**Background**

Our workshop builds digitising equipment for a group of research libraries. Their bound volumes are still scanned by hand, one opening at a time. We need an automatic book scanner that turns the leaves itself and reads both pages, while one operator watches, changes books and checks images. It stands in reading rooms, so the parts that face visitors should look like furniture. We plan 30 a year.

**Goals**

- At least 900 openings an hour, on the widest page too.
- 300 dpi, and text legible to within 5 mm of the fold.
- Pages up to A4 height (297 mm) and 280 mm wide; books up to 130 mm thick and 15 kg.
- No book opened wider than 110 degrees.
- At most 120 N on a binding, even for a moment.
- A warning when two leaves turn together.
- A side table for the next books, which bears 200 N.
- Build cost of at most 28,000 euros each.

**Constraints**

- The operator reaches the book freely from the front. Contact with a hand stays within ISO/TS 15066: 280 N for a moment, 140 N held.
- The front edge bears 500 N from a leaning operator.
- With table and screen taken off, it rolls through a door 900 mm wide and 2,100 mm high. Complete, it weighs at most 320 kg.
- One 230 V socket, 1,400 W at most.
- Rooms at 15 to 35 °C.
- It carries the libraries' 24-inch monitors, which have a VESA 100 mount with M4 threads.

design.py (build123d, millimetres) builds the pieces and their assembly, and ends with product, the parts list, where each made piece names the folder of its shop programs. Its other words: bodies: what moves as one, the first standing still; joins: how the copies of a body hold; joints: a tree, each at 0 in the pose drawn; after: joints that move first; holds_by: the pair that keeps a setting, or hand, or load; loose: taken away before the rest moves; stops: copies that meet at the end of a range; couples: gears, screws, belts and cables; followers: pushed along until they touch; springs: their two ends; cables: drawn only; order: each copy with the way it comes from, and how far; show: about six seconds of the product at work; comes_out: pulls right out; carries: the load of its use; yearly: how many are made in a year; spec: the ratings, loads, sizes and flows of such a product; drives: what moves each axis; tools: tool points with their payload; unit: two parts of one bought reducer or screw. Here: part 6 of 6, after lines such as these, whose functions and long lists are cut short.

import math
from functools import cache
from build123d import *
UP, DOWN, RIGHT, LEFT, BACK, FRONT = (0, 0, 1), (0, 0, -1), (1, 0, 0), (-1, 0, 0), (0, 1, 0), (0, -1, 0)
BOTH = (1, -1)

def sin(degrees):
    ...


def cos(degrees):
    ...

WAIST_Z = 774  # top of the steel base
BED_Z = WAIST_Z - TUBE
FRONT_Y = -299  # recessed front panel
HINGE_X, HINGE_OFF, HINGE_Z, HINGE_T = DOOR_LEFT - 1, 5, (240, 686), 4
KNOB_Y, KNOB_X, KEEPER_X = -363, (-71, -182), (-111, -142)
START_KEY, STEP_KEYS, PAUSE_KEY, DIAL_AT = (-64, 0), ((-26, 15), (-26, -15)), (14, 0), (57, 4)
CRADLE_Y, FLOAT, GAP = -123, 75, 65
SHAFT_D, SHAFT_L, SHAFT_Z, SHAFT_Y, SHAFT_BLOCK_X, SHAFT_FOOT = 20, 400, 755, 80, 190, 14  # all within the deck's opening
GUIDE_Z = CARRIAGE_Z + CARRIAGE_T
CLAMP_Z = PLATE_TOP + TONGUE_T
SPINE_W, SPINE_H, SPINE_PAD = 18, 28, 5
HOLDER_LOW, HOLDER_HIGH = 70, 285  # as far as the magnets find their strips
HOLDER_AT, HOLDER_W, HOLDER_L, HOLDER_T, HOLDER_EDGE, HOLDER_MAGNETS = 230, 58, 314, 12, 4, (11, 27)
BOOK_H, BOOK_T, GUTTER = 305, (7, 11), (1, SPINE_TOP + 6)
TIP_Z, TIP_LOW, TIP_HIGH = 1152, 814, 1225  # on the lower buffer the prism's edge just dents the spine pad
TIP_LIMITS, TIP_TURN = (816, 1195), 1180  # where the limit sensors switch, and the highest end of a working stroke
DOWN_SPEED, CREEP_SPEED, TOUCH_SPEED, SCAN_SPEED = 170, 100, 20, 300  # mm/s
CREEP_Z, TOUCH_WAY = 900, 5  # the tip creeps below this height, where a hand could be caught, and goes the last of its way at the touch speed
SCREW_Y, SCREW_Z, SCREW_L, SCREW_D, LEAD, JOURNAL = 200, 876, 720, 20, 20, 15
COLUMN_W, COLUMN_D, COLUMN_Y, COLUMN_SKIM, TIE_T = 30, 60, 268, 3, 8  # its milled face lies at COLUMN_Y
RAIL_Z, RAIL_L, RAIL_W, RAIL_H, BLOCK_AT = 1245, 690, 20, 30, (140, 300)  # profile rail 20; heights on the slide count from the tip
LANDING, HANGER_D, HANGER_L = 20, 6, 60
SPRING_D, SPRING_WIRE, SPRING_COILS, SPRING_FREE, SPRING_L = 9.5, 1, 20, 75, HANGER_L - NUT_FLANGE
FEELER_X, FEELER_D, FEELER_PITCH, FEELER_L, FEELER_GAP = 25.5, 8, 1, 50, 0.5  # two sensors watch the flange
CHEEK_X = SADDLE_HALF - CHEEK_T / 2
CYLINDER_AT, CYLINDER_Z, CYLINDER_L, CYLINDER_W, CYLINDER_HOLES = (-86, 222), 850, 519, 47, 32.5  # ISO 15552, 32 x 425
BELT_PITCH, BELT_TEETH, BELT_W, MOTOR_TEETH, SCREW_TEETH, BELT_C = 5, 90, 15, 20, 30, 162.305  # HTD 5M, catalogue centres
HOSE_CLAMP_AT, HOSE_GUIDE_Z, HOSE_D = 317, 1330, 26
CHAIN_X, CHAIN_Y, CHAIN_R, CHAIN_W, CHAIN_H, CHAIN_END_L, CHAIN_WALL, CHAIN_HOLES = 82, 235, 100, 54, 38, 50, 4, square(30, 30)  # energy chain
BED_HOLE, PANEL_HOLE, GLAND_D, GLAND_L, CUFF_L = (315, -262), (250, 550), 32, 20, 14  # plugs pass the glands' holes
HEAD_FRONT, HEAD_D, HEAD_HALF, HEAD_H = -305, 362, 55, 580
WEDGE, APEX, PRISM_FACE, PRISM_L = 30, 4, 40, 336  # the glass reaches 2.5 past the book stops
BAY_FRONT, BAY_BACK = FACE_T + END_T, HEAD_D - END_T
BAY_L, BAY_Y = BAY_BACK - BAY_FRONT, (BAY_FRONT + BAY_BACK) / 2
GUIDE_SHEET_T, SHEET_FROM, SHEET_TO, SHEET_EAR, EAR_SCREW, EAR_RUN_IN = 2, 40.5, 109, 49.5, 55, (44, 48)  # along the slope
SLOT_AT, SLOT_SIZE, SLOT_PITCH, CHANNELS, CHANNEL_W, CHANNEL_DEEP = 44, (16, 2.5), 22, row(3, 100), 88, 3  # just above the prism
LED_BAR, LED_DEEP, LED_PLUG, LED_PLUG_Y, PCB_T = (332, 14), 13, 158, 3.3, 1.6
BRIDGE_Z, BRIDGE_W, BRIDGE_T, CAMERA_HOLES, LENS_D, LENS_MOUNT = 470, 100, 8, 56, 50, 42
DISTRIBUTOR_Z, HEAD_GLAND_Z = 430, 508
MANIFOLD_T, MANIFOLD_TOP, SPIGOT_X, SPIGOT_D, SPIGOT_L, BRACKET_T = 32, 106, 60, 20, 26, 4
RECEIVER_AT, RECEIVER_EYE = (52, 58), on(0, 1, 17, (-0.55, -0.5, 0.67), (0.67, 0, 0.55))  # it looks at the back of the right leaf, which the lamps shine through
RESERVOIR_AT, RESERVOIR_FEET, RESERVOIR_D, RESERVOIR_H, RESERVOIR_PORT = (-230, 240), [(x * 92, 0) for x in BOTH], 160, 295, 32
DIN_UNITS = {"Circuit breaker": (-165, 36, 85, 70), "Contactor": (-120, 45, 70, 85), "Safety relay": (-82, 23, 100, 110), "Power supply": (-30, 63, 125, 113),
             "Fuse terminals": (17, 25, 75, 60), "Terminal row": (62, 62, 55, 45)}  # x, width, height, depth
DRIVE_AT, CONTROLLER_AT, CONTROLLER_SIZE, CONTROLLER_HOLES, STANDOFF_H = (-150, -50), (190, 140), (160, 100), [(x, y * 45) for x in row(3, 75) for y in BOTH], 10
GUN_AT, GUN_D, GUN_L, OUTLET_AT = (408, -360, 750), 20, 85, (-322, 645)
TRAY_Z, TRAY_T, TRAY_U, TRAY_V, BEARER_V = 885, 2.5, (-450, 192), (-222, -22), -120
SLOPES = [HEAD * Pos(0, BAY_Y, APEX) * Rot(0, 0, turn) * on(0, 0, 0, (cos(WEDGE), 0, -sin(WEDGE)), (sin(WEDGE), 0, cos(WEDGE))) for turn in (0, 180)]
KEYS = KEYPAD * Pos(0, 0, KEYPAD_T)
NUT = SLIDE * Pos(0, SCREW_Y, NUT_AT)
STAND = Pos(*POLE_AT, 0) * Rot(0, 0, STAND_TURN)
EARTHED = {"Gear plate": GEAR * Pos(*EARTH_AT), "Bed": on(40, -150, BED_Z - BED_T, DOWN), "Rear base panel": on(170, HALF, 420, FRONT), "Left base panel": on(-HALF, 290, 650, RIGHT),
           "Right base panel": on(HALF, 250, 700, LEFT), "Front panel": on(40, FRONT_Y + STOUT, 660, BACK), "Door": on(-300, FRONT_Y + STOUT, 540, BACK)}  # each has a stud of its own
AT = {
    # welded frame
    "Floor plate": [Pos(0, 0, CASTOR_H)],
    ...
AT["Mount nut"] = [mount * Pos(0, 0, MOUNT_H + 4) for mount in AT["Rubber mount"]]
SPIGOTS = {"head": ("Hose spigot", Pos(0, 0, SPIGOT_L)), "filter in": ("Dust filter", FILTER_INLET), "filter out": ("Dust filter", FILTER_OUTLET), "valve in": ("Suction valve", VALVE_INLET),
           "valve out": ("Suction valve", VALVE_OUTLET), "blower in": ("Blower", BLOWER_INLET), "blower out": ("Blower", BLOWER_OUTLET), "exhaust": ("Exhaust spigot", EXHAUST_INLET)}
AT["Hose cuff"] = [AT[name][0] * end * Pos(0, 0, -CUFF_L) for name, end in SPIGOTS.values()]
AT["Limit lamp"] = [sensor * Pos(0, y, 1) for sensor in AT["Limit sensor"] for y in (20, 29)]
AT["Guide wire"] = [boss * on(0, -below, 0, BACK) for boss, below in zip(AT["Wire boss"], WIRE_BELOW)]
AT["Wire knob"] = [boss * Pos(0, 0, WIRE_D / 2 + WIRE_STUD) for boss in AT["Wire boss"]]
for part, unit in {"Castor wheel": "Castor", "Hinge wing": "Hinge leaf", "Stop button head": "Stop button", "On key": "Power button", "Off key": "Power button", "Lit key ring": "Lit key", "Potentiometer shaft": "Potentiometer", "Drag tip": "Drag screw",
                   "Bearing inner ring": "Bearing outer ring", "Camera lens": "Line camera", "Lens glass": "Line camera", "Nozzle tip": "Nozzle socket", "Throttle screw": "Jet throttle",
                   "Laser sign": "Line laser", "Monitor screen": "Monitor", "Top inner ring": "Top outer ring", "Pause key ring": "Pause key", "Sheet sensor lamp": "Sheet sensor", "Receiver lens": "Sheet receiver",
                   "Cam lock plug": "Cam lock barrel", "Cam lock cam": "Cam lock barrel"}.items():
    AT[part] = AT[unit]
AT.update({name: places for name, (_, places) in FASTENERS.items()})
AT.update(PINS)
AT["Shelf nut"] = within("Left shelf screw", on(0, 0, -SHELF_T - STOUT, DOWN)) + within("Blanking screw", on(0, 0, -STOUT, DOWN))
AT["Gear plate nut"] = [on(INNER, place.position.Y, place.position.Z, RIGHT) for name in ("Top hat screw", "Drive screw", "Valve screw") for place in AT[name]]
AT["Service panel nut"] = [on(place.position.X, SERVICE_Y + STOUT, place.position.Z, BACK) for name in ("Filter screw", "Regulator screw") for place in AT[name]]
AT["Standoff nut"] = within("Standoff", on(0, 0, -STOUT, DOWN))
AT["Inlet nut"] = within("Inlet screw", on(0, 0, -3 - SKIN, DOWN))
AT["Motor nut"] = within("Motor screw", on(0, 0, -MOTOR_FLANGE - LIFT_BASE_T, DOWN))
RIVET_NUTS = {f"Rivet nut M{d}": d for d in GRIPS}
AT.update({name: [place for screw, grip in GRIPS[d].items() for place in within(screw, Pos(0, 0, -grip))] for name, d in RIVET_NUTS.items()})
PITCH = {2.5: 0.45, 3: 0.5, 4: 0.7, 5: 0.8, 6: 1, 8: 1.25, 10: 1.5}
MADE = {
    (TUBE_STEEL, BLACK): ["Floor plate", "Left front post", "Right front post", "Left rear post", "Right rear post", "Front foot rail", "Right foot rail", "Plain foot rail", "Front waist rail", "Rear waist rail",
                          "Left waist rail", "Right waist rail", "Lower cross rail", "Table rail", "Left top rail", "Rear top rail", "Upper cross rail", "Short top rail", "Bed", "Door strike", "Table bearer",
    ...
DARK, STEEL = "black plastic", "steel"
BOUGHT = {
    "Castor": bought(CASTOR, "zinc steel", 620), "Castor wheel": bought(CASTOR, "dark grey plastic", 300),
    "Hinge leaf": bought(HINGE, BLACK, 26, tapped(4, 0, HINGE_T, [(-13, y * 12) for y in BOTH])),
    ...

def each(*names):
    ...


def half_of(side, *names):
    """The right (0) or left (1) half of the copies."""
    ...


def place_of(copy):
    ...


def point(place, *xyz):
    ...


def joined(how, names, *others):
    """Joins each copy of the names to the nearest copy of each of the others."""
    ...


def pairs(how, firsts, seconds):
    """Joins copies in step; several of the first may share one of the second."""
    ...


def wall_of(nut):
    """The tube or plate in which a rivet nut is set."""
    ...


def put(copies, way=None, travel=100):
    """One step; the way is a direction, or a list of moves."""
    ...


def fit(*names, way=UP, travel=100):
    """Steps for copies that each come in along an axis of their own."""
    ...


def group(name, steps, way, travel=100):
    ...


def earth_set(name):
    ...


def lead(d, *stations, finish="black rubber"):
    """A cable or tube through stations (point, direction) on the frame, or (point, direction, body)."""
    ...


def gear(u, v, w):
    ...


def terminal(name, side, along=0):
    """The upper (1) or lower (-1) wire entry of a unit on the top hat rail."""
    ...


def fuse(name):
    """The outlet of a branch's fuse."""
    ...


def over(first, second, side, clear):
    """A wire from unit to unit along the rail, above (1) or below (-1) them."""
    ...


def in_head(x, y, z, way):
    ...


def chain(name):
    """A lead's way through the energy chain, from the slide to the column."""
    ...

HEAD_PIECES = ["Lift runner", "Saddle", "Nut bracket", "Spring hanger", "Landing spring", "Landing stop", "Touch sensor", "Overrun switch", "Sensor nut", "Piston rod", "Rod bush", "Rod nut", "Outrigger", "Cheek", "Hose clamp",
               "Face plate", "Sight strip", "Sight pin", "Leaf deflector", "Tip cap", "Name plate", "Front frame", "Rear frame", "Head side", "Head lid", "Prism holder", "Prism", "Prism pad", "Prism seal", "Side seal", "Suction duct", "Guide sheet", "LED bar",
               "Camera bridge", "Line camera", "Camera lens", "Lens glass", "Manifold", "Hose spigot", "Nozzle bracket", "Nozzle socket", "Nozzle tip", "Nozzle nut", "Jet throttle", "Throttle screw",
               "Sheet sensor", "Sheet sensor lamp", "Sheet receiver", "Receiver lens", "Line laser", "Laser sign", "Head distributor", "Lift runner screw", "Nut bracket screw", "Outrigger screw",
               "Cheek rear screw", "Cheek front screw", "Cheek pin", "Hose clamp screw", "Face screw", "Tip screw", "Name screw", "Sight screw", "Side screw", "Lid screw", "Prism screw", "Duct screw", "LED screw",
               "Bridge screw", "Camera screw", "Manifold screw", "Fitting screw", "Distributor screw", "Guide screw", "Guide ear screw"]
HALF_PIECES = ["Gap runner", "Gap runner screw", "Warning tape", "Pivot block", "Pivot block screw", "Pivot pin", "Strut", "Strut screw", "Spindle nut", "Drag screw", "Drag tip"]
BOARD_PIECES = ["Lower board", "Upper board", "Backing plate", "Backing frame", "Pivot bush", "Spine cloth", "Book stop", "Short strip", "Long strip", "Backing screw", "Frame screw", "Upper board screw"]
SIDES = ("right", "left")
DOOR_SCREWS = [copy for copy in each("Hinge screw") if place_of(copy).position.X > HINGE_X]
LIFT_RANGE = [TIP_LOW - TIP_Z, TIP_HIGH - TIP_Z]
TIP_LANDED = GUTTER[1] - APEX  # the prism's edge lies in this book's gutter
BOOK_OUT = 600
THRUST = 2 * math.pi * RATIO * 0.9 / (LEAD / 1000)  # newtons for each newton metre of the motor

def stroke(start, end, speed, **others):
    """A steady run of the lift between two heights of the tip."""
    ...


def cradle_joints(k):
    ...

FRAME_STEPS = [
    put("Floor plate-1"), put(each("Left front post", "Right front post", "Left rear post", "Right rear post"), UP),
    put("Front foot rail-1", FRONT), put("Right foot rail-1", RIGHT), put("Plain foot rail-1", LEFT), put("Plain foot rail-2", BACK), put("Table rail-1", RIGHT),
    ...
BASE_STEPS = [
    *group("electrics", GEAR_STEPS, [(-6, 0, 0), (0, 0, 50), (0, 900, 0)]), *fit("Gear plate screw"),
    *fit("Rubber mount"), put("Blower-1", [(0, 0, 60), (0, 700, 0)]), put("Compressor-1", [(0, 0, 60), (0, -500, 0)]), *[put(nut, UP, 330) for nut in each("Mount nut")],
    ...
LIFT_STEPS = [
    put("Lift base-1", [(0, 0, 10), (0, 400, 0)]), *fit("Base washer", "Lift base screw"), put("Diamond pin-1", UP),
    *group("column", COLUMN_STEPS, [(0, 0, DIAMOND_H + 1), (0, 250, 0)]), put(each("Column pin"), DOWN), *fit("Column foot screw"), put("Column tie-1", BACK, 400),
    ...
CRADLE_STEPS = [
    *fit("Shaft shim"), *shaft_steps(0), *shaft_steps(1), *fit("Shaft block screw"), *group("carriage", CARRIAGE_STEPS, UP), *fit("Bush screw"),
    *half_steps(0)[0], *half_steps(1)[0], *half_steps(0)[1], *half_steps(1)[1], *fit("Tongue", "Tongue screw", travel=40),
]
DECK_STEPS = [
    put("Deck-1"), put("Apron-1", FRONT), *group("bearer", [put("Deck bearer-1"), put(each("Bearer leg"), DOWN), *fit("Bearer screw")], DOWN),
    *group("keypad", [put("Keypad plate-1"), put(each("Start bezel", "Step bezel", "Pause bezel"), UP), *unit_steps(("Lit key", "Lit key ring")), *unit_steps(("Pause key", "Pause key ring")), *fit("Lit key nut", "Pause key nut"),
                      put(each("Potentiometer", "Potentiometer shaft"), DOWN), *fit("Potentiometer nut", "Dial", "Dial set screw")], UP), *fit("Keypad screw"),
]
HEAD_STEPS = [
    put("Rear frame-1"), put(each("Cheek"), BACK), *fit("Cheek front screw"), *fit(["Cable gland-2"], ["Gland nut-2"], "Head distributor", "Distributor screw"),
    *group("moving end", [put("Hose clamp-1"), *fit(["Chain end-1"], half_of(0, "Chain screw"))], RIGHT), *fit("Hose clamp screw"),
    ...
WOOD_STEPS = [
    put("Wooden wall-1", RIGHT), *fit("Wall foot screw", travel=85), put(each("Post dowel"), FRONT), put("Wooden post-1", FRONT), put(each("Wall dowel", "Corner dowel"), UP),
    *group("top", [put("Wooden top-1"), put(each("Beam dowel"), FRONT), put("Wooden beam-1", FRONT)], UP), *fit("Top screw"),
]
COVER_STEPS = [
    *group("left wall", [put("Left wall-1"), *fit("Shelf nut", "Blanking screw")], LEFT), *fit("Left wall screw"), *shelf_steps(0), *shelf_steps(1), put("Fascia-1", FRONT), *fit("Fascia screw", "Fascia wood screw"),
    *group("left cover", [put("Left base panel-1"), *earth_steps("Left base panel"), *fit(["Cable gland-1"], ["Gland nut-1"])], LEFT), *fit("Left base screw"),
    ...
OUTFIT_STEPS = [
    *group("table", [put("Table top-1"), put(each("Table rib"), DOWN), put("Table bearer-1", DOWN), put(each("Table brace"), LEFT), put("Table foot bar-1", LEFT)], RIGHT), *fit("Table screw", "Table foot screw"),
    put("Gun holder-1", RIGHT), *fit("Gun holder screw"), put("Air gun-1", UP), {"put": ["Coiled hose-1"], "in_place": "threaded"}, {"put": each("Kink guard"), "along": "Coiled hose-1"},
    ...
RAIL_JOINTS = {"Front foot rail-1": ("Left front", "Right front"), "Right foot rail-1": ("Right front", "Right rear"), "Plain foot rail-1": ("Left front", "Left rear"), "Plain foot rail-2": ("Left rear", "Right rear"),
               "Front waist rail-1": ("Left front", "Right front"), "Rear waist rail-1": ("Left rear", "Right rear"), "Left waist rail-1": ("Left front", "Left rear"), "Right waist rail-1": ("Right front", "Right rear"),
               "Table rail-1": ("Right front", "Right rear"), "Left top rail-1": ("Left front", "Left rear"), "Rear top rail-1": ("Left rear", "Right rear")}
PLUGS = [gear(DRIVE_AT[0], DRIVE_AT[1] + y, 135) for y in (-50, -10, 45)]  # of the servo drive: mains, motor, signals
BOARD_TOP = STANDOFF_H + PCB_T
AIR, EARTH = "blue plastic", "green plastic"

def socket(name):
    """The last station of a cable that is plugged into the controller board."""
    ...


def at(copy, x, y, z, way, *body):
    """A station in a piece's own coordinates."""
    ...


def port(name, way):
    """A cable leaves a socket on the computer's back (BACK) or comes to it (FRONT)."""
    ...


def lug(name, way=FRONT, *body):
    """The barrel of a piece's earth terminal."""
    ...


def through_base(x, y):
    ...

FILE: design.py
def out_of_head(x, rise=0):
    """Through the gland in the rear frame."""
    return in_head(x, BAY_BACK - 14, HEAD_GLAND_Z + rise, BACK), in_head(x, HEAD_D + 34, HEAD_GLAND_Z + rise, BACK)


def cuff(name, way, *body):
    """A hose leaves a spigot (UP) or comes to it (DOWN)."""
    return at(f"Hose cuff-{list(SPIGOTS).index(name) + 1}", 0, 0, CUFF_L, way, *body)


def suction(*stations):
    return lead(HOSE_D, *stations, finish="dark grey plastic")


def regulator(k, x, way):
    """The inlet (1) or outlet (-1) of the jets' regulator (1) or the balance's (2)."""
    return at(f"Regulator-{k}", x * 26, -4, 23, way)


def distributor(x):
    return at("Head distributor-1", x, -18, 8, BACK, "head")


CONDUIT = in_head(76, HEAD_D + 54, 74, UP), in_head(89, HEAD_D + 68, 220, UP)
HOSES = [
    lead(CHAIN_H + 6, at("Chain end-1", 0, CHAIN_END_L / 2, CHAIN_H / 2, BACK, "head"), at("Chain end-2", 0, CHAIN_END_L / 2, CHAIN_H / 2, FRONT), finish=DARK),
    suction(cuff("head", UP, "head"), *chain("hose"), ((100, 328, 1180), DOWN), *through_base(100, 302), ((0, 235, 660), LEFT), ((-190, 110, 635), (-1, -1, 0)), cuff("filter in", DOWN)),
    suction(cuff("filter out", UP), ((-240, 90, 575), (1, 1, -0.4)), ((-20, 185, 520), RIGHT), cuff("valve in", DOWN)),
    suction(cuff("valve out", UP), cuff("blower in", DOWN)),
    suction(cuff("blower out", UP), ((0, 240, 290), UP), ((20, 270, 470), UP), cuff("exhaust", DOWN)),
    *[lead(6, at("Compressor-1", 70, y, 260, UP), ((x, -150 - 12 * k, 500), LEFT), regulator(k, 1, BACK), finish=AIR) for k, x, y in ((1, 30, 18), (2, -30, 0))],
    lead(5, at("Compressor-1", 70, -18, 260, UP), ((290, -245, OUTLET_AT[1]), RIGHT), ((350, -290, OUTLET_AT[1]), FRONT), at("Air outlet-1", 0, 0, -20, UP), finish=AIR),
    lead(6, regulator(1, -1, FRONT), ((-30, -110, 525), RIGHT), ((240, -110, 400), DOWN), at("Jet valve-1", 26, -14, 9, LEFT), finish=AIR),
    lead(6, at("Jet throttle-1", 8, -10, 10, FRONT, "head"), in_head(82, HEAD_D + 46, 30, BACK), *CONDUIT, *chain("air"), *through_base(150, 290), ((208, 255, 580), DOWN), ((196, 100, 440), DOWN),
         at("Jet valve-1", -26, -14, 9, RIGHT)),
    lead(13, *CONDUIT, finish="dark grey plastic"),  # ribbed conduit round the air tube
    *[lead(4, at("Jet throttle-1", x, -10, 5, FRONT, "head"), *way, at(f"Nozzle socket-{k}", 0, 0, -16, UP, "head"))
      for k, x, way in ((1, -12, [in_head(47, HEAD_D + 28, 31, (-0.6, 0, -0.8)), in_head(38, HEAD_D + 44, 6, BACK)]), (2, 0, [in_head(80, HEAD_D + 42, 18, BACK)]))],
    lead(6, at("Balance cylinder-1", 0, CYLINDER_W / 2 + 14, 14, BACK), ((-110, 300, 930), UP), ((-135, 280, 1100), UP), at("Air reservoir-1", 0, 0, RESERVOIR_H + 14, DOWN), finish=AIR),
    lead(6, regulator(2, -1, FRONT), ((-185, -40, 520), BACK), ((-260, 100, 520), (-1, 1, 0)), ((-305, 165, 700), UP), ((-305, 165, 1110), UP), at("Check valve-1", 0, 0, 30, DOWN), finish=AIR),
]
HEAD_CABLES = [
    lead(6, at("Line camera-1", 0, 50, 30, BACK, "head"), *out_of_head(0, 3), in_head(20, HEAD_D + 80, 440, DOWN), in_head(20, HEAD_D + 62, 260, DOWN), in_head(CHEEK_X, 446, 215, RIGHT), *chain("camera"),
         *through_base(122, 300), ((-60, 270, 600), LEFT), ((-225, 260, 360), DOWN), port("camera", FRONT)),
    lead(6, at("Head distributor-1", 14, 0, 16, UP, "head"), in_head(12, HEAD_D + 55, 290, DOWN), in_head(CHEEK_X, 436, 235, RIGHT), *chain("head"), *through_base(122, 280), ((225, 235, 630), FRONT), ((250, -50, 625), FRONT), socket("head")),
    lead(4, at("Overrun switch-1", 0, 0, FEELER_L, UP, "head"), in_head(CHEEK_X, 472, 270, (1, -1, -0.5)), in_head(80, 444, 256, RIGHT), *chain("overrun"), *through_base(135, 270), ((200, 225, 500), (1, -0.5, -2)), at("Servo drive-1", -12, 75, 80, FRONT)),
    lead(3, at("Touch sensor-1", 0, 0, FEELER_L, UP, "head"), in_head(-27, 465, 300, FRONT), in_head(-22, HEAD_D + 30, 350, UP), distributor(20)),
    *[lead(3, at(bar, -x * LED_PLUG, LED_PLUG_Y, PCB_T, UP, "head"), in_head(2 * x, BAY_BACK - 5, 70, UP), in_head(6 * x, BAY_BACK - 5, 200, UP), in_head(6 * x, BAY_BACK - 45, BRIDGE_Z, UP), *out_of_head(3 * x, -3),
           in_head(-8 + 4 * x, HEAD_D + 60, HEAD_GLAND_Z - 45, DOWN), at("Head distributor-1", 8 - 4 * x, 0, 16, DOWN, "head")) for bar, x in zip(each("LED bar"), BOTH)],
    *[lead(3, at(copy, x, 0, 6, LEFT, "head"), in_head(-26 - k, HEAD_D + 44, 40, UP), in_head(-14 - k, HEAD_D + 44, 112, UP), distributor(8 + k)) for copy, x, k in (("Sheet sensor-1", -5, 0), ("Line laser-1", -14, 6))],
    lead(3, at("Sheet receiver-1", 0, 0, 0, DOWN, "head"), in_head(RECEIVER_AT[0], HEAD_D + 52, 68, UP), in_head(30, HEAD_D + 50, 112, UP), distributor(-10)),
]
MAINS_CABLES = [
    lead(8, at("Mains inlet-1", 0, 0, -50, DOWN), ((275, 280, 420), UP), ((303, 235, 630), FRONT), (terminal("Circuit breaker", 1), DOWN)),
    lead(3, at("Mains inlet-1", 0, 16, -50, DOWN), ((310, 285, 340), UP), lug("Gear plate", BACK), finish=EARTH),
    lead(3, lug("Rear base panel"), ((230, 350, 365), RIGHT), lug("Gear plate", BACK), finish=EARTH),
    lead(3, lug("Gear plate"), ((285, 250, 400), LEFT), ((200, 240, 470), UP), ((90, 150, 560), FRONT), ((40, -40, 700), FRONT), lug("Bed", BACK), finish=EARTH),
    lead(3, lug("Right base panel"), ((345, 235, 660), LEFT), ((240, 60, 690), FRONT), lug("Bed", BACK), finish=EARTH),
    lead(3, lug("Left base panel"), ((-330, 250, 590), RIGHT), ((-100, 20, 670), (1, -1, 0)), lug("Bed", BACK), finish=EARTH),
    lead(3, lug("Front panel"), ((60, -250, 610), BACK), ((90, -80, 660), UP), lug("Bed", BACK), finish=EARTH),
    lead(3, lug("Door", FRONT, "door"), ((-260, -240, 500), RIGHT), ((-20, -200, 540), RIGHT), ((80, -90, 660), UP), lug("Bed", BACK), finish=EARTH),
    lead(3, lug("Gear plate"), ((290, 235, 430), UP), ((290, 180, 442), FRONT), ((290, 60, 442), FRONT), (terminal("Terminal row", -1, -25), UP), finish=EARTH),
    *[lead(3, (terminal("Terminal row", -1, 10 * k - 15), DOWN), *way, finish=EARTH) for k, way in enumerate((
        [at("Servo drive-1", 0, 75, 15, FRONT)], [(terminal("Power supply", -1, 20), UP)], [((220, 20, 450), LEFT), at("Blower-1", -20, 30, 235, DOWN)],
        [((260, -45, 450), LEFT), ((180, 100, 480), (-1, 1, 0)), ((-100, 200, 490), LEFT), port("earth", FRONT)], [((240, -100, 400), FRONT), at("Compressor-1", 95, 12, 158, LEFT)]))],
    over(terminal("Circuit breaker", -1, 10), terminal("Contactor", -1, -12), -1, 75), over(terminal("Circuit breaker", -1), terminal("Power supply", -1), -1, 100),
    lead(7, (terminal("Contactor", -1), DOWN), ((240, 130, 440), LEFT), ((170, 140, 320), DOWN), (PLUGS[0], RIGHT)),
    lead(7, (terminal("Contactor", -1, 8), DOWN), ((200, 90, 440), LEFT), at("Blower-1", 0, 30, 235, DOWN)),
    lead(7, (terminal("Circuit breaker", -1, 5), DOWN), ((230, -40, 400), FRONT), at("Compressor-1", 95, 0, 158, LEFT)),
    lead(7, (terminal("Circuit breaker", -1, -10), DOWN), ((150, 190, 455), LEFT), ((-150, 240, 445), LEFT), port("mains", FRONT)),
    lead(9, at("Servo motor-1", 0, -44, -92, FRONT), ((150, 105, 610), DOWN), ((150, 165, 380), DOWN), (PLUGS[1], RIGHT)),
]
SIGNAL_CABLES = [
    lead(6, at("Servo motor-1", 0, -42, -138, FRONT), ((165, 130, 590), DOWN), ((172, 172, 420), DOWN), (PLUGS[2], RIGHT)),
    over(terminal("Power supply", 1), terminal("Terminal row", 1, -10), 1, 90), over(terminal("Terminal row", 1), terminal("Fuse terminals", 1), 1, 65), over(terminal("Safety relay", 1, -6), terminal("Contactor", 1), 1, 75),
    over(fuse("relay"), terminal("Safety relay", -1, -4), -1, 105), over(fuse("board"), terminal("Safety relay", -1, -8), -1, 118),
    lead(4, (terminal("Safety relay", -1), DOWN), at("Servo drive-1", 0, 75, 60, FRONT)),
    lead(5, at("Stop button-1", 0, 0, -45, DOWN), ((230, 20, 665), BACK), (terminal("Safety relay", 1), DOWN)),
    lead(5, at("Power button-1", 0, 0, -45, DOWN), ((255, -200, 560), DOWN), socket("power button")),
    lead(3, at("Power button-1", 0, 5, -45, DOWN), ((215, 30, 680), BACK), (terminal("Safety relay", 1, 3), DOWN)),
    lead(4, (terminal("Safety relay", -1, 7), DOWN), ((262, 20, 435), FRONT), ((280, -80, 450), FRONT), socket("supply")),
    lead(5, at("Servo drive-1", 0, 75, 30, BACK), ((240, 205, 445), LEFT), ((0, 215, 480), LEFT), ((-170, 250, 330), DOWN), port("encoder", FRONT)),
    lead(4, at("Jet valve-1", 0, 62, 15, BACK), ((290, -90, 420), (0, -1, 1)), socket("jet valve")),
    lead(4, at("Blower-1", 20, -10, 235, UP), ((200, -80, 450), RIGHT), socket("blower")),
    lead(5, at("Servo drive-1", 0, 75, 100, FRONT), ((235, 20, 440), FRONT), socket("drive")),
    lead(4, port("USB", BACK), ((-130, 205, 440), UP), ((-60, 120, 520), (1, -1, 0)), (gear(*CONTROLLER_AT, BOARD_TOP), RIGHT)),
    *[lead(3, at(fan, 0, 60, 12, BACK), ((100, 330, 640 + 6 * k), RIGHT), ((200, 130, 560 + 6 * k), (0, -1, -1)), ((255, 5 - 6 * k, 455), RIGHT), (fuse(f"fan {k + 1}"), UP)) for k, fan in enumerate(each("Fan"))],
    lead(4, at("Suction valve-1", 0, 50, 75, UP), ((210, 230, 400), FRONT), ((240, -40, 445), FRONT), socket("suction valve")),
    lead(4, at("Pressure switch-1", 0, 0, 50, UP), ((-155, 315, 1110), DOWN), ((-155, 315, 700), DOWN), ((-60, 240, 580), (2, -1, 0)), ((200, 120, 690), RIGHT), (terminal("Safety relay", 1, -9), DOWN)),
    *[lead(3, at(sensor, 0, -8, -1, FRONT), at(sensor, 8 + 5 * k, -26, 5, FRONT), ((-54, 236 + 5 * k, 872), (0, 1, -1)), ((-62, 268 + 5 * k, 842), (-0.3, 1, -1)), *through_base(-78, 289 + 8 * k), ((130, 200, 480), (1, 0, -1)), at("Servo drive-1", 8 - 16 * k, 75, 115, FRONT))
      for k, sensor in enumerate(each("Limit sensor"))],
    lead(5, at("Pause key-1", 0, 0, -24, DOWN), ((262, -345, 786), RIGHT), ((312, -305, 763), BACK), ((*BED_HOLE, BED_Z + 4), DOWN), ((300, -240, 640), DOWN), socket("keypad")),
    *[lead(4, at(copy, 0, 0, z, DOWN), at("Pause key-1", x, y, -24, UP)) for copy, z, x, y in (("Lit key-1", -24, -6, 0), ("Lit key-2", -24, -4, 5), ("Lit key-3", -24, -4, -5), ("Potentiometer-1", -12, 6, 0))],
    lead(13, port("video", BACK), ((-290, 260, 380), UP), ((-335, 150, 520), (-0.4, -1, 1)), ((-362, -60, 660), FRONT), ((-352, -200, 683), FRONT), at("Cable gland-1", 0, 0, -26, UP), at("Cable gland-1", 0, 0, 36, UP), ((-475, -430, 760), FRONT),
         (point(STAND, 60, 5, TRAY_Z), UP), at("Monitor-1", 60, -125, 15, BACK)),
    *[lead(3.5, at(copy, x, y, 8, BACK), (point(STAND, u, -30, TRAY_Z + 70), UP), at("Monitor-1", u, -125, 15, BACK)) for copy, x, y, u in (("Keyboard-1", 60, 70, -78), ("Mouse-1", 0, 61, 140))],
]


product = {
    "name": "Automatic book scanner",
    "yearly": 30,
    "pieces": {**{name: {"folder": name.lower().replace(" ", "_"), "material": material, "finish": finish} for (material, finish), names in MADE.items() for name in names}, **BOUGHT},
    "bodies": {
        "frame": ["Floor plate-1"],
        "nut": ["Ball nut-1"],
        "head": [*each(*HEAD_PIECES), *half_of(0, "Chain end", "Chain screw"), "Hose cuff-1", "Cable gland-2", "Gland nut-2"],
        "screw": each("Ball screw", "Bearing inner ring", "Top inner ring", "Bearing spacer", "Lock nut", "Circlip", "Screw pulley", "Screw key", "Pulley set screw"),
        "rotor": each("Servo rotor", "Motor pulley", "Motor key", "Motor set screw"),
        "carriage": each("Carriage plate", "Ball bush", "Bush screw", "Gap rail", "Gap rail screw", "Anvil", "Anvil screw", "Clamp bar", "Keeper screw", "Spine bar", "Spine screw", "Spine pad"),
        "inner knob": ["Gap knob-1"], "outer knob": ["Gap knob-2"],
        "right half": [*each("Right half plate", "Tongue", "Tongue screw"), *half_of(0, *HALF_PIECES)],
        "left half": [*each("Left half plate"), *half_of(1, *HALF_PIECES)],
        **{f"{side} board": half_of(k, *BOARD_PIECES) for k, side in enumerate(SIDES)},
        **{f"{side} spindle": half_of(k, "Spindle", "Spindle knob", "Spindle set screw") for k, side in enumerate(SIDES)},
        **{f"{side} holder": half_of(k, "Cover holder", "Holder magnet") for k, side in enumerate(SIDES)},
        "door": [*each("Door", "Hinge wing", "Cam lock barrel", "Cam lock nut"), *DOOR_SCREWS, *earth_set("Door")],
        "lock": each("Cam lock plug", "Cam lock cam"),
        "dial": each("Potentiometer shaft", "Dial", "Dial set screw"),
        "book": ["Book-1"],
    },
    "joins": [
        *joined("weld", "Left front post, Right front post, Left rear post, Right rear post, Front foot rail, Right foot rail, Plain foot rail", "Floor plate"),
        *[[rail, f"{post} post-1", "weld"] for rail, posts in RAIL_JOINTS.items() for post in posts],
        *joined("weld", "Lower cross rail, Bed", "Left waist rail", "Right waist rail"), *joined("weld", "Bed", "Lower cross rail"), *joined("weld", "Upper cross rail", "Left top rail", "Short top rail"),
        *joined("weld", "Short top rail", "Rear top rail"), *joined("weld", "Door jamb", "Left waist rail", "Plain foot rail"), *joined("weld", "Door strike", "Front panel"), *joined("weld", "Service panel", "Bed"),
        ["Wire boss-1", "Right shelf-1", "weld"], ["Wire boss-2", "Left shelf-1", "weld"], *joined("weld", "Table bearer", "Table top"), *joined("weld", "Table brace", "Table bearer", "Table foot bar"),
        *joined("weld", "Inner arm", "Arm foot", "Outer arm"), *joined("weld", "Monitor pole", "Outer arm", "Tray stub", "Monitor plate"), *joined("weld", "Tray bearer", "Tray stub"),
        *joined("glue", "Post dowel", "Wooden wall", "Wooden post"), *joined("glue", "Wall dowel", "Wooden wall", "Wooden top"), *joined("glue", "Beam dowel", "Wooden beam", "Wooden top"),
        *joined("glue", "Corner dowel", "Wooden post", "Wooden beam"), *joined("glue", "Apron, Deck bearer", "Deck"), *joined("glue", "Spine pad", "Spine bar"),
        *pairs("glue", "Spine cloth", "Lower board"), *pairs("glue", "Book stop", "Lower board"), *pairs("glue", "Short strip", "Lower board"), *pairs("glue", "Long strip", "Upper board"), *pairs("glue", "Holder magnet", "Cover holder"),
        ["Warning tape-1", "Right half plate-1", "glue"], ["Warning tape-2", "Left half plate-1", "glue"],
        *joined("glue", "Door magnet", "Door strike"), *joined("glue", "Sound foam", "Rear hood panel"), *joined("glue", "Hose spigot, Leaf deflector", "Manifold"),
        *joined("glue", "Prism pad", "Prism holder"), *joined("glue", "Prism seal", "Prism"), *pairs("glue", "Side seal", "Suction duct"),
        *pairs("press", "Pivot bush", "Backing plate"), *pairs("press", "Spindle nut", "Strut"), *joined("press", "Column pin, Diamond pin", "Lift base"), *joined("press", "Cheek pin", "Saddle"),
        *joined("press", "Block pin", "Column"), *joined("press", "Sight pin", "Front frame"), *pairs("press", "Pivot pin", "Pivot block"), *joined("press", "Service panel nut", "Service panel"),
        *joined("clamp", ", ".join(DIN_UNITS), "Top hat rail"), *joined("clamp", "Limit sensor", "Balance cylinder"),
        *joined("press", "Shelf nut", "Left wall"), *joined("press", "Gear plate nut, Standoff nut", "Gear plate"), *[[sleeve, "Cradle shaft-2", "press"] for sleeve in each("Stop sleeve")],
        *[[copy, f"{spigot}-1", "press"] for copy, (spigot, _) in zip(each("Hose cuff"), SPIGOTS.values())],
        *joined("press", "Coiled hose", "Air gun", "Air outlet"),  # the collets of the push-in fittings grip it
        *[[nut, wall_of(nut), "crimp"] for nut in each(*RIVET_NUTS)],
        *[[earth_set(name)[0], f"{name}-1", "weld"] for name in EARTHED], *joined("weld", "Table rib", "Table top", "Table bearer"),
        *joined("rests", "Keyboard, Mouse", "Keyboard tray"), *joined("rests", "Air gun", "Gun holder"),
    ],
    "joints": [
        {"name": "lift", "type": "slide", "on": "frame", "moves": "nut", "at": point(NUT), "axis": list(UP), "range": LIFT_RANGE},
        {"name": "landing", "type": "slide", "on": "nut", "moves": "head", "at": [0, COLUMN_Y, TIP_Z + BLOCK_AT[0]], "axis": list(UP), "range": [0, LANDING]},
        {"name": "ball screw", "type": "hinge", "on": "frame", "moves": "screw", "at": [0, SCREW_Y, SCREW_Z], "axis": list(UP)},
        {"name": "motor", "type": "hinge", "on": "frame", "moves": "rotor", "at": [BELT_C, SCREW_Y, WAIST_Z], "axis": list(UP)},
        {"name": "centring", "type": "slide", "on": "frame", "moves": "carriage", "at": [0, CRADLE_Y, SHAFT_Z], "axis": list(RIGHT), "range": [-FLOAT, FLOAT]},
        *[{"name": knob, "type": "screw", "on": "carriage", "moves": knob, "at": [x, KNOB_Y, CLAMP_Z], "axis": list(UP), "pitch": PITCH[8], "range": [0, 11 * 360], "comes_out": True} for knob, x in zip(("inner knob", "outer knob"), KNOB_X)],
        *cradle_joints(0), *cradle_joints(1),
        {"name": "door", "type": "hinge", "on": "frame", "moves": "door", "at": [HINGE_X, FRONT_Y - HINGE_OFF, HINGE_Z[0]], "axis": list(DOWN), "range": [0, 85], "after": {"lock": -90}, "holds_by": ["Door magnet-1", "Door-1"]},
        {"name": "lock", "type": "hinge", "on": "door", "moves": "lock", "at": point(AT["Cam lock plug"][0]), "axis": list(FRONT), "range": [-90, 0], "holds_by": ["Cam lock plug-1", "Cam lock barrel-1"]},
        {"name": "air flow", "type": "hinge", "on": "frame", "moves": "dial", "at": point(KEYS, *DIAL_AT, 0), "axis": list(UP), "range": [-135, 135], "holds_by": ["Potentiometer shaft-1", "Potentiometer-1"]},
        {"name": "book", "type": "slide", "on": "carriage", "moves": "book", "at": [0, CRADLE_Y, GUIDE_Z + SPINE_H], "axis": [0, -cos(18), sin(18)], "range": [0, BOOK_OUT], "loose": True,
         "after": {f"{side} cover holder": HOLDER_HIGH - HOLDER_AT for side in SIDES}},
    ],
    "stops": [
        {"joint": "lift", "at": LIFT_RANGE[0], "between": ["Saddle-1", "End buffer-1"]}, {"joint": "lift", "at": LIFT_RANGE[1], "between": ["Saddle-1", "End buffer-2"]},
        {"joint": "landing", "at": 0, "between": ["Nut bracket-1", "Ball nut-1"]}, {"joint": "landing", "at": LANDING, "between": ["Landing stop-1", "Ball nut-1"]},
        {"joint": "centring", "at": FLOAT, "between": ["Ball bush-2", "Stop sleeve-1"]}, {"joint": "centring", "at": -FLOAT, "between": ["Ball bush-4", "Stop sleeve-2"]},
        {"joint": "right gap", "at": 0, "between": ["Tongue-1", "Gap knob-1"]}, {"joint": "right gap", "at": GAP, "between": ["Tongue-1", "Gap knob-2"]},
        {"joint": "left gap", "at": 0, "between": ["Left half plate-1", "Gap knob-2"]}, {"joint": "left gap", "at": GAP, "between": ["Left half plate-1", "Gap knob-1"]},
        {"joint": "door", "at": 0, "between": ["Door-1", "Door strike-1"]},
    ],
    "couples": [
        {"follows": "ball screw", "drive": "lift", "ratio": -360 / LEAD, "between": ["Ball screw-1", "Ball nut-1"], "unit": True},
        {"follows": "motor", "drive": "ball screw", "between": ["Motor pulley-1", "Screw pulley-1"], "belt": "Timing belt-1"},
    ],
    "followers": [{"joint": f"{side} tilt", "between": [f"Backing plate-{k + 1}", f"Spindle-{k + 1}"], "toward": 1} for k, side in enumerate(SIDES)],
    "springs": [{"copy": spring, "from": ["head", point(place_of(spring))], "to": ["nut", point(place_of(spring), 0, 0, SPRING_L)]} for spring in each("Landing spring")],
    # The ratings are those of motor and gearing; in work the drive's safely limited torque, 0.33 N m, holds the thrust to 140 N up and down.
    # Going down, its safely limited speed is 170 mm/s, and 100 below its safe position CREEP_Z; motor, pulleys and screw are parted from the 14.5 kg head by the landing springs.
    # A hand (75 N/mm) caught at 170 mm/s bears 248 N for a moment, or 175 at 100 mm/s, and at most 103 N after it; ISO/TS 15066 allows 280 and 140. The book is met at 20 mm/s, with 95 N at most.
    # The first stroke into a book finds its gutter at the touch speed. After 1 mm of the springs' 20 the touch sensor ends the stroke; after 3 the overrun switch bars the way down, and the drive backs the head up.
    "drives": [{"joint": "lift", "by": ["Servo motor-1", "Servo rotor-1"], "rated": round(1.27 * THRUST), "peak": round(3.8 * THRUST), "speed": 600, "brake": True}],
    "tools": [{"on": "Prism-1", "at": [0, HEAD_FRONT + BAY_Y, TIP_Z + APEX], "payload_kg": 0.1}],

    # 230 V, 10 A: mains inlet, circuit breaker; from there the power supply, computer, monitor and compressor (1.3 A), and through the contactor the servo drive (2.8 A, 8.4 A peak) and blower (2.5 A).
    # Earth: mains inlet, gear plate; from there the rear panel, the frame's bed and the terminal row; from the bed both side panels, front panel and door; from the terminal row drive, supply, blower, computer and compressor.
    # 24 V, 10 A: power supply, terminal row and fuse terminals, in 1.5 mm2. Every branch has its own fuse: 1 A for each fan (0.3 A, 0.25 mm2), 1 A for the safety relay with its switches and the contactor's coil,
    # and 4 A through the relay's contact to the controller board (0.75 mm2; 2 A on the board).
    # Servo motor: servo drive, motor cable 4 x 0.75 with the brake's pair (the drive's brake output, 0.3 A); its encoder: servo drive, encoder cable. Both limit sensors go to the drive's limit inputs.
    # Stop button and pressure switch lie in series on both channels of the safety relay, which drops the contactor, the drive's safe torque off and the board's 24 V; the brake falls in and both valves vent.
    # The On key resets the relay, wherever the head stands; the board's module lives on from USB.
    # Both channels of the overrun switch go to the drive's safe direction input, not to the relay: the drive stays live, can only go up, and lifts the head off what it has met.
    # Controller board: keypad, power button, jet valve and suction valve (0.5 A) by a cable each; LED bars (0.5 A), laser, leaf sensor, double-sheet receiver and touch sensor by the lamp cable and the head distributor;
    # step, direction and enable to the drive, and its ready signal back; speed to the blower; USB to the computer.
    # The supply lead ends in a JST VH plug, the blower's in a PH and the others in XH; only the two valves share a plug, and they have the same pin-out.
    # Line camera: power, line trigger and data by the camera cable from the computer's frame grabber, which counts the drive's encoder pulses. Its two lines lie 95 pixels apart, 3 mm to each side of the prism's edge,
    # one for each page, which is so read to within 3 mm of the fold.
    # Each LED bar has a plug at both ends, so that one board serves both sides; the front one stays empty.
    # Air, 6 bar: compressor, regulators; 1.4 bar through the jet valve to the nozzles; 6 bar to the air gun.
    # Balance: 1.4 bar through the check valve into reservoir and cylinder, a closed air spring of 113 to 130 N under the head's 142; the pressure switch opens under 1.2 bar.
    # Suction: slots of the guide sheets, ducts, manifold, hose, dust filter, suction valve, blower, and out through the rear panel. The blower runs on; the valve vents the head while it goes down.
    # Cooling: both fans draw some 220 m3/h in through the floor and the panels' vents; the blower's heat leaves by its own hose.
    "cables": [*HOSES, *HEAD_CABLES, *MAINS_CABLES, *SIGNAL_CABLES],
    "order": [
        *FRAME_STEPS, *BASE_STEPS, *LIFT_STEPS,
        put(each("Deck post"), [(0, 0, 50), (0, -600, 0)]), *fit("Deck post screw"), *CRADLE_STEPS,
        put("Batten-1", RIGHT), put("Batten-2", LEFT), *group("deck", DECK_STEPS, [(50, 0, 0), (0, -600, 0)]), *fit(half_of(0, "Deck screw"), half_of(1, "Deck screw"), "Clamp bar", "Keeper screw", "Gap knob"),
        *group("head", HEAD_STEPS, FRONT, 700), *fit("Cheek rear screw"), put("Rod bush-1", UP, 40), *fit("Outrigger", "Outrigger screw", travel=40), put("Rod bush-2", UP, 40), *fit("Rod nut", travel=40),
        *group("fixed end", [put("Hose guide-1"), *fit(["Chain end-2"], half_of(1, "Chain screw"))], RIGHT), *fit("Hose guide screw"),
        *WOOD_STEPS, *COVER_STEPS, *OUTFIT_STEPS,
    ],
    "show": [
        {"move": {"lift": 0, "centring": 12}, "seconds": 0.3},
        stroke(TIP_Z, CREEP_Z, DOWN_SPEED, centring=-GUTTER[0]),
        stroke(CREEP_Z, TIP_LANDED + TOUCH_WAY, CREEP_SPEED),
        stroke(TIP_LANDED + TOUCH_WAY, TIP_LANDED, TOUCH_SPEED),
        stroke(TIP_LANDED, TIP_LANDED - 1, TOUCH_SPEED, landing=1),
        {"light": True, "seconds": 0.1},
        stroke(TIP_LANDED - 1, TIP_TURN, SCAN_SPEED, landing=0),  # the lift's whole working height; in work the controller ends each stroke at most 300 above the fold
        stroke(TIP_TURN, CREEP_Z, DOWN_SPEED),
        stroke(CREEP_Z, TIP_LANDED + TOUCH_WAY, CREEP_SPEED),
        stroke(TIP_LANDED + TOUCH_WAY, TIP_LANDED, TOUCH_SPEED),
        stroke(TIP_LANDED, TIP_Z, SCAN_SPEED),  # back up to where the head waits between books
    ],
    "carries": [{"on": ["Lower board-1", "Lower board-2"], "newtons": 150}, {"on": ["Table top-1"], "newtons": 200}],
    "spec": {"grams": 279000, "volts": 230, "watts": 1400, "mates": [["Monitor plate-1", "VESA 100"]],
             "flows": [{"of": "air", "bar": 0.03, "in": point(SLOPES[0], SLOT_AT, SLOT_PITCH / 2, -GUIDE_SHEET_T), "out": point(AT["Hose spigot"][0], 0, 0, SPIGOT_L - 3)}]},
}
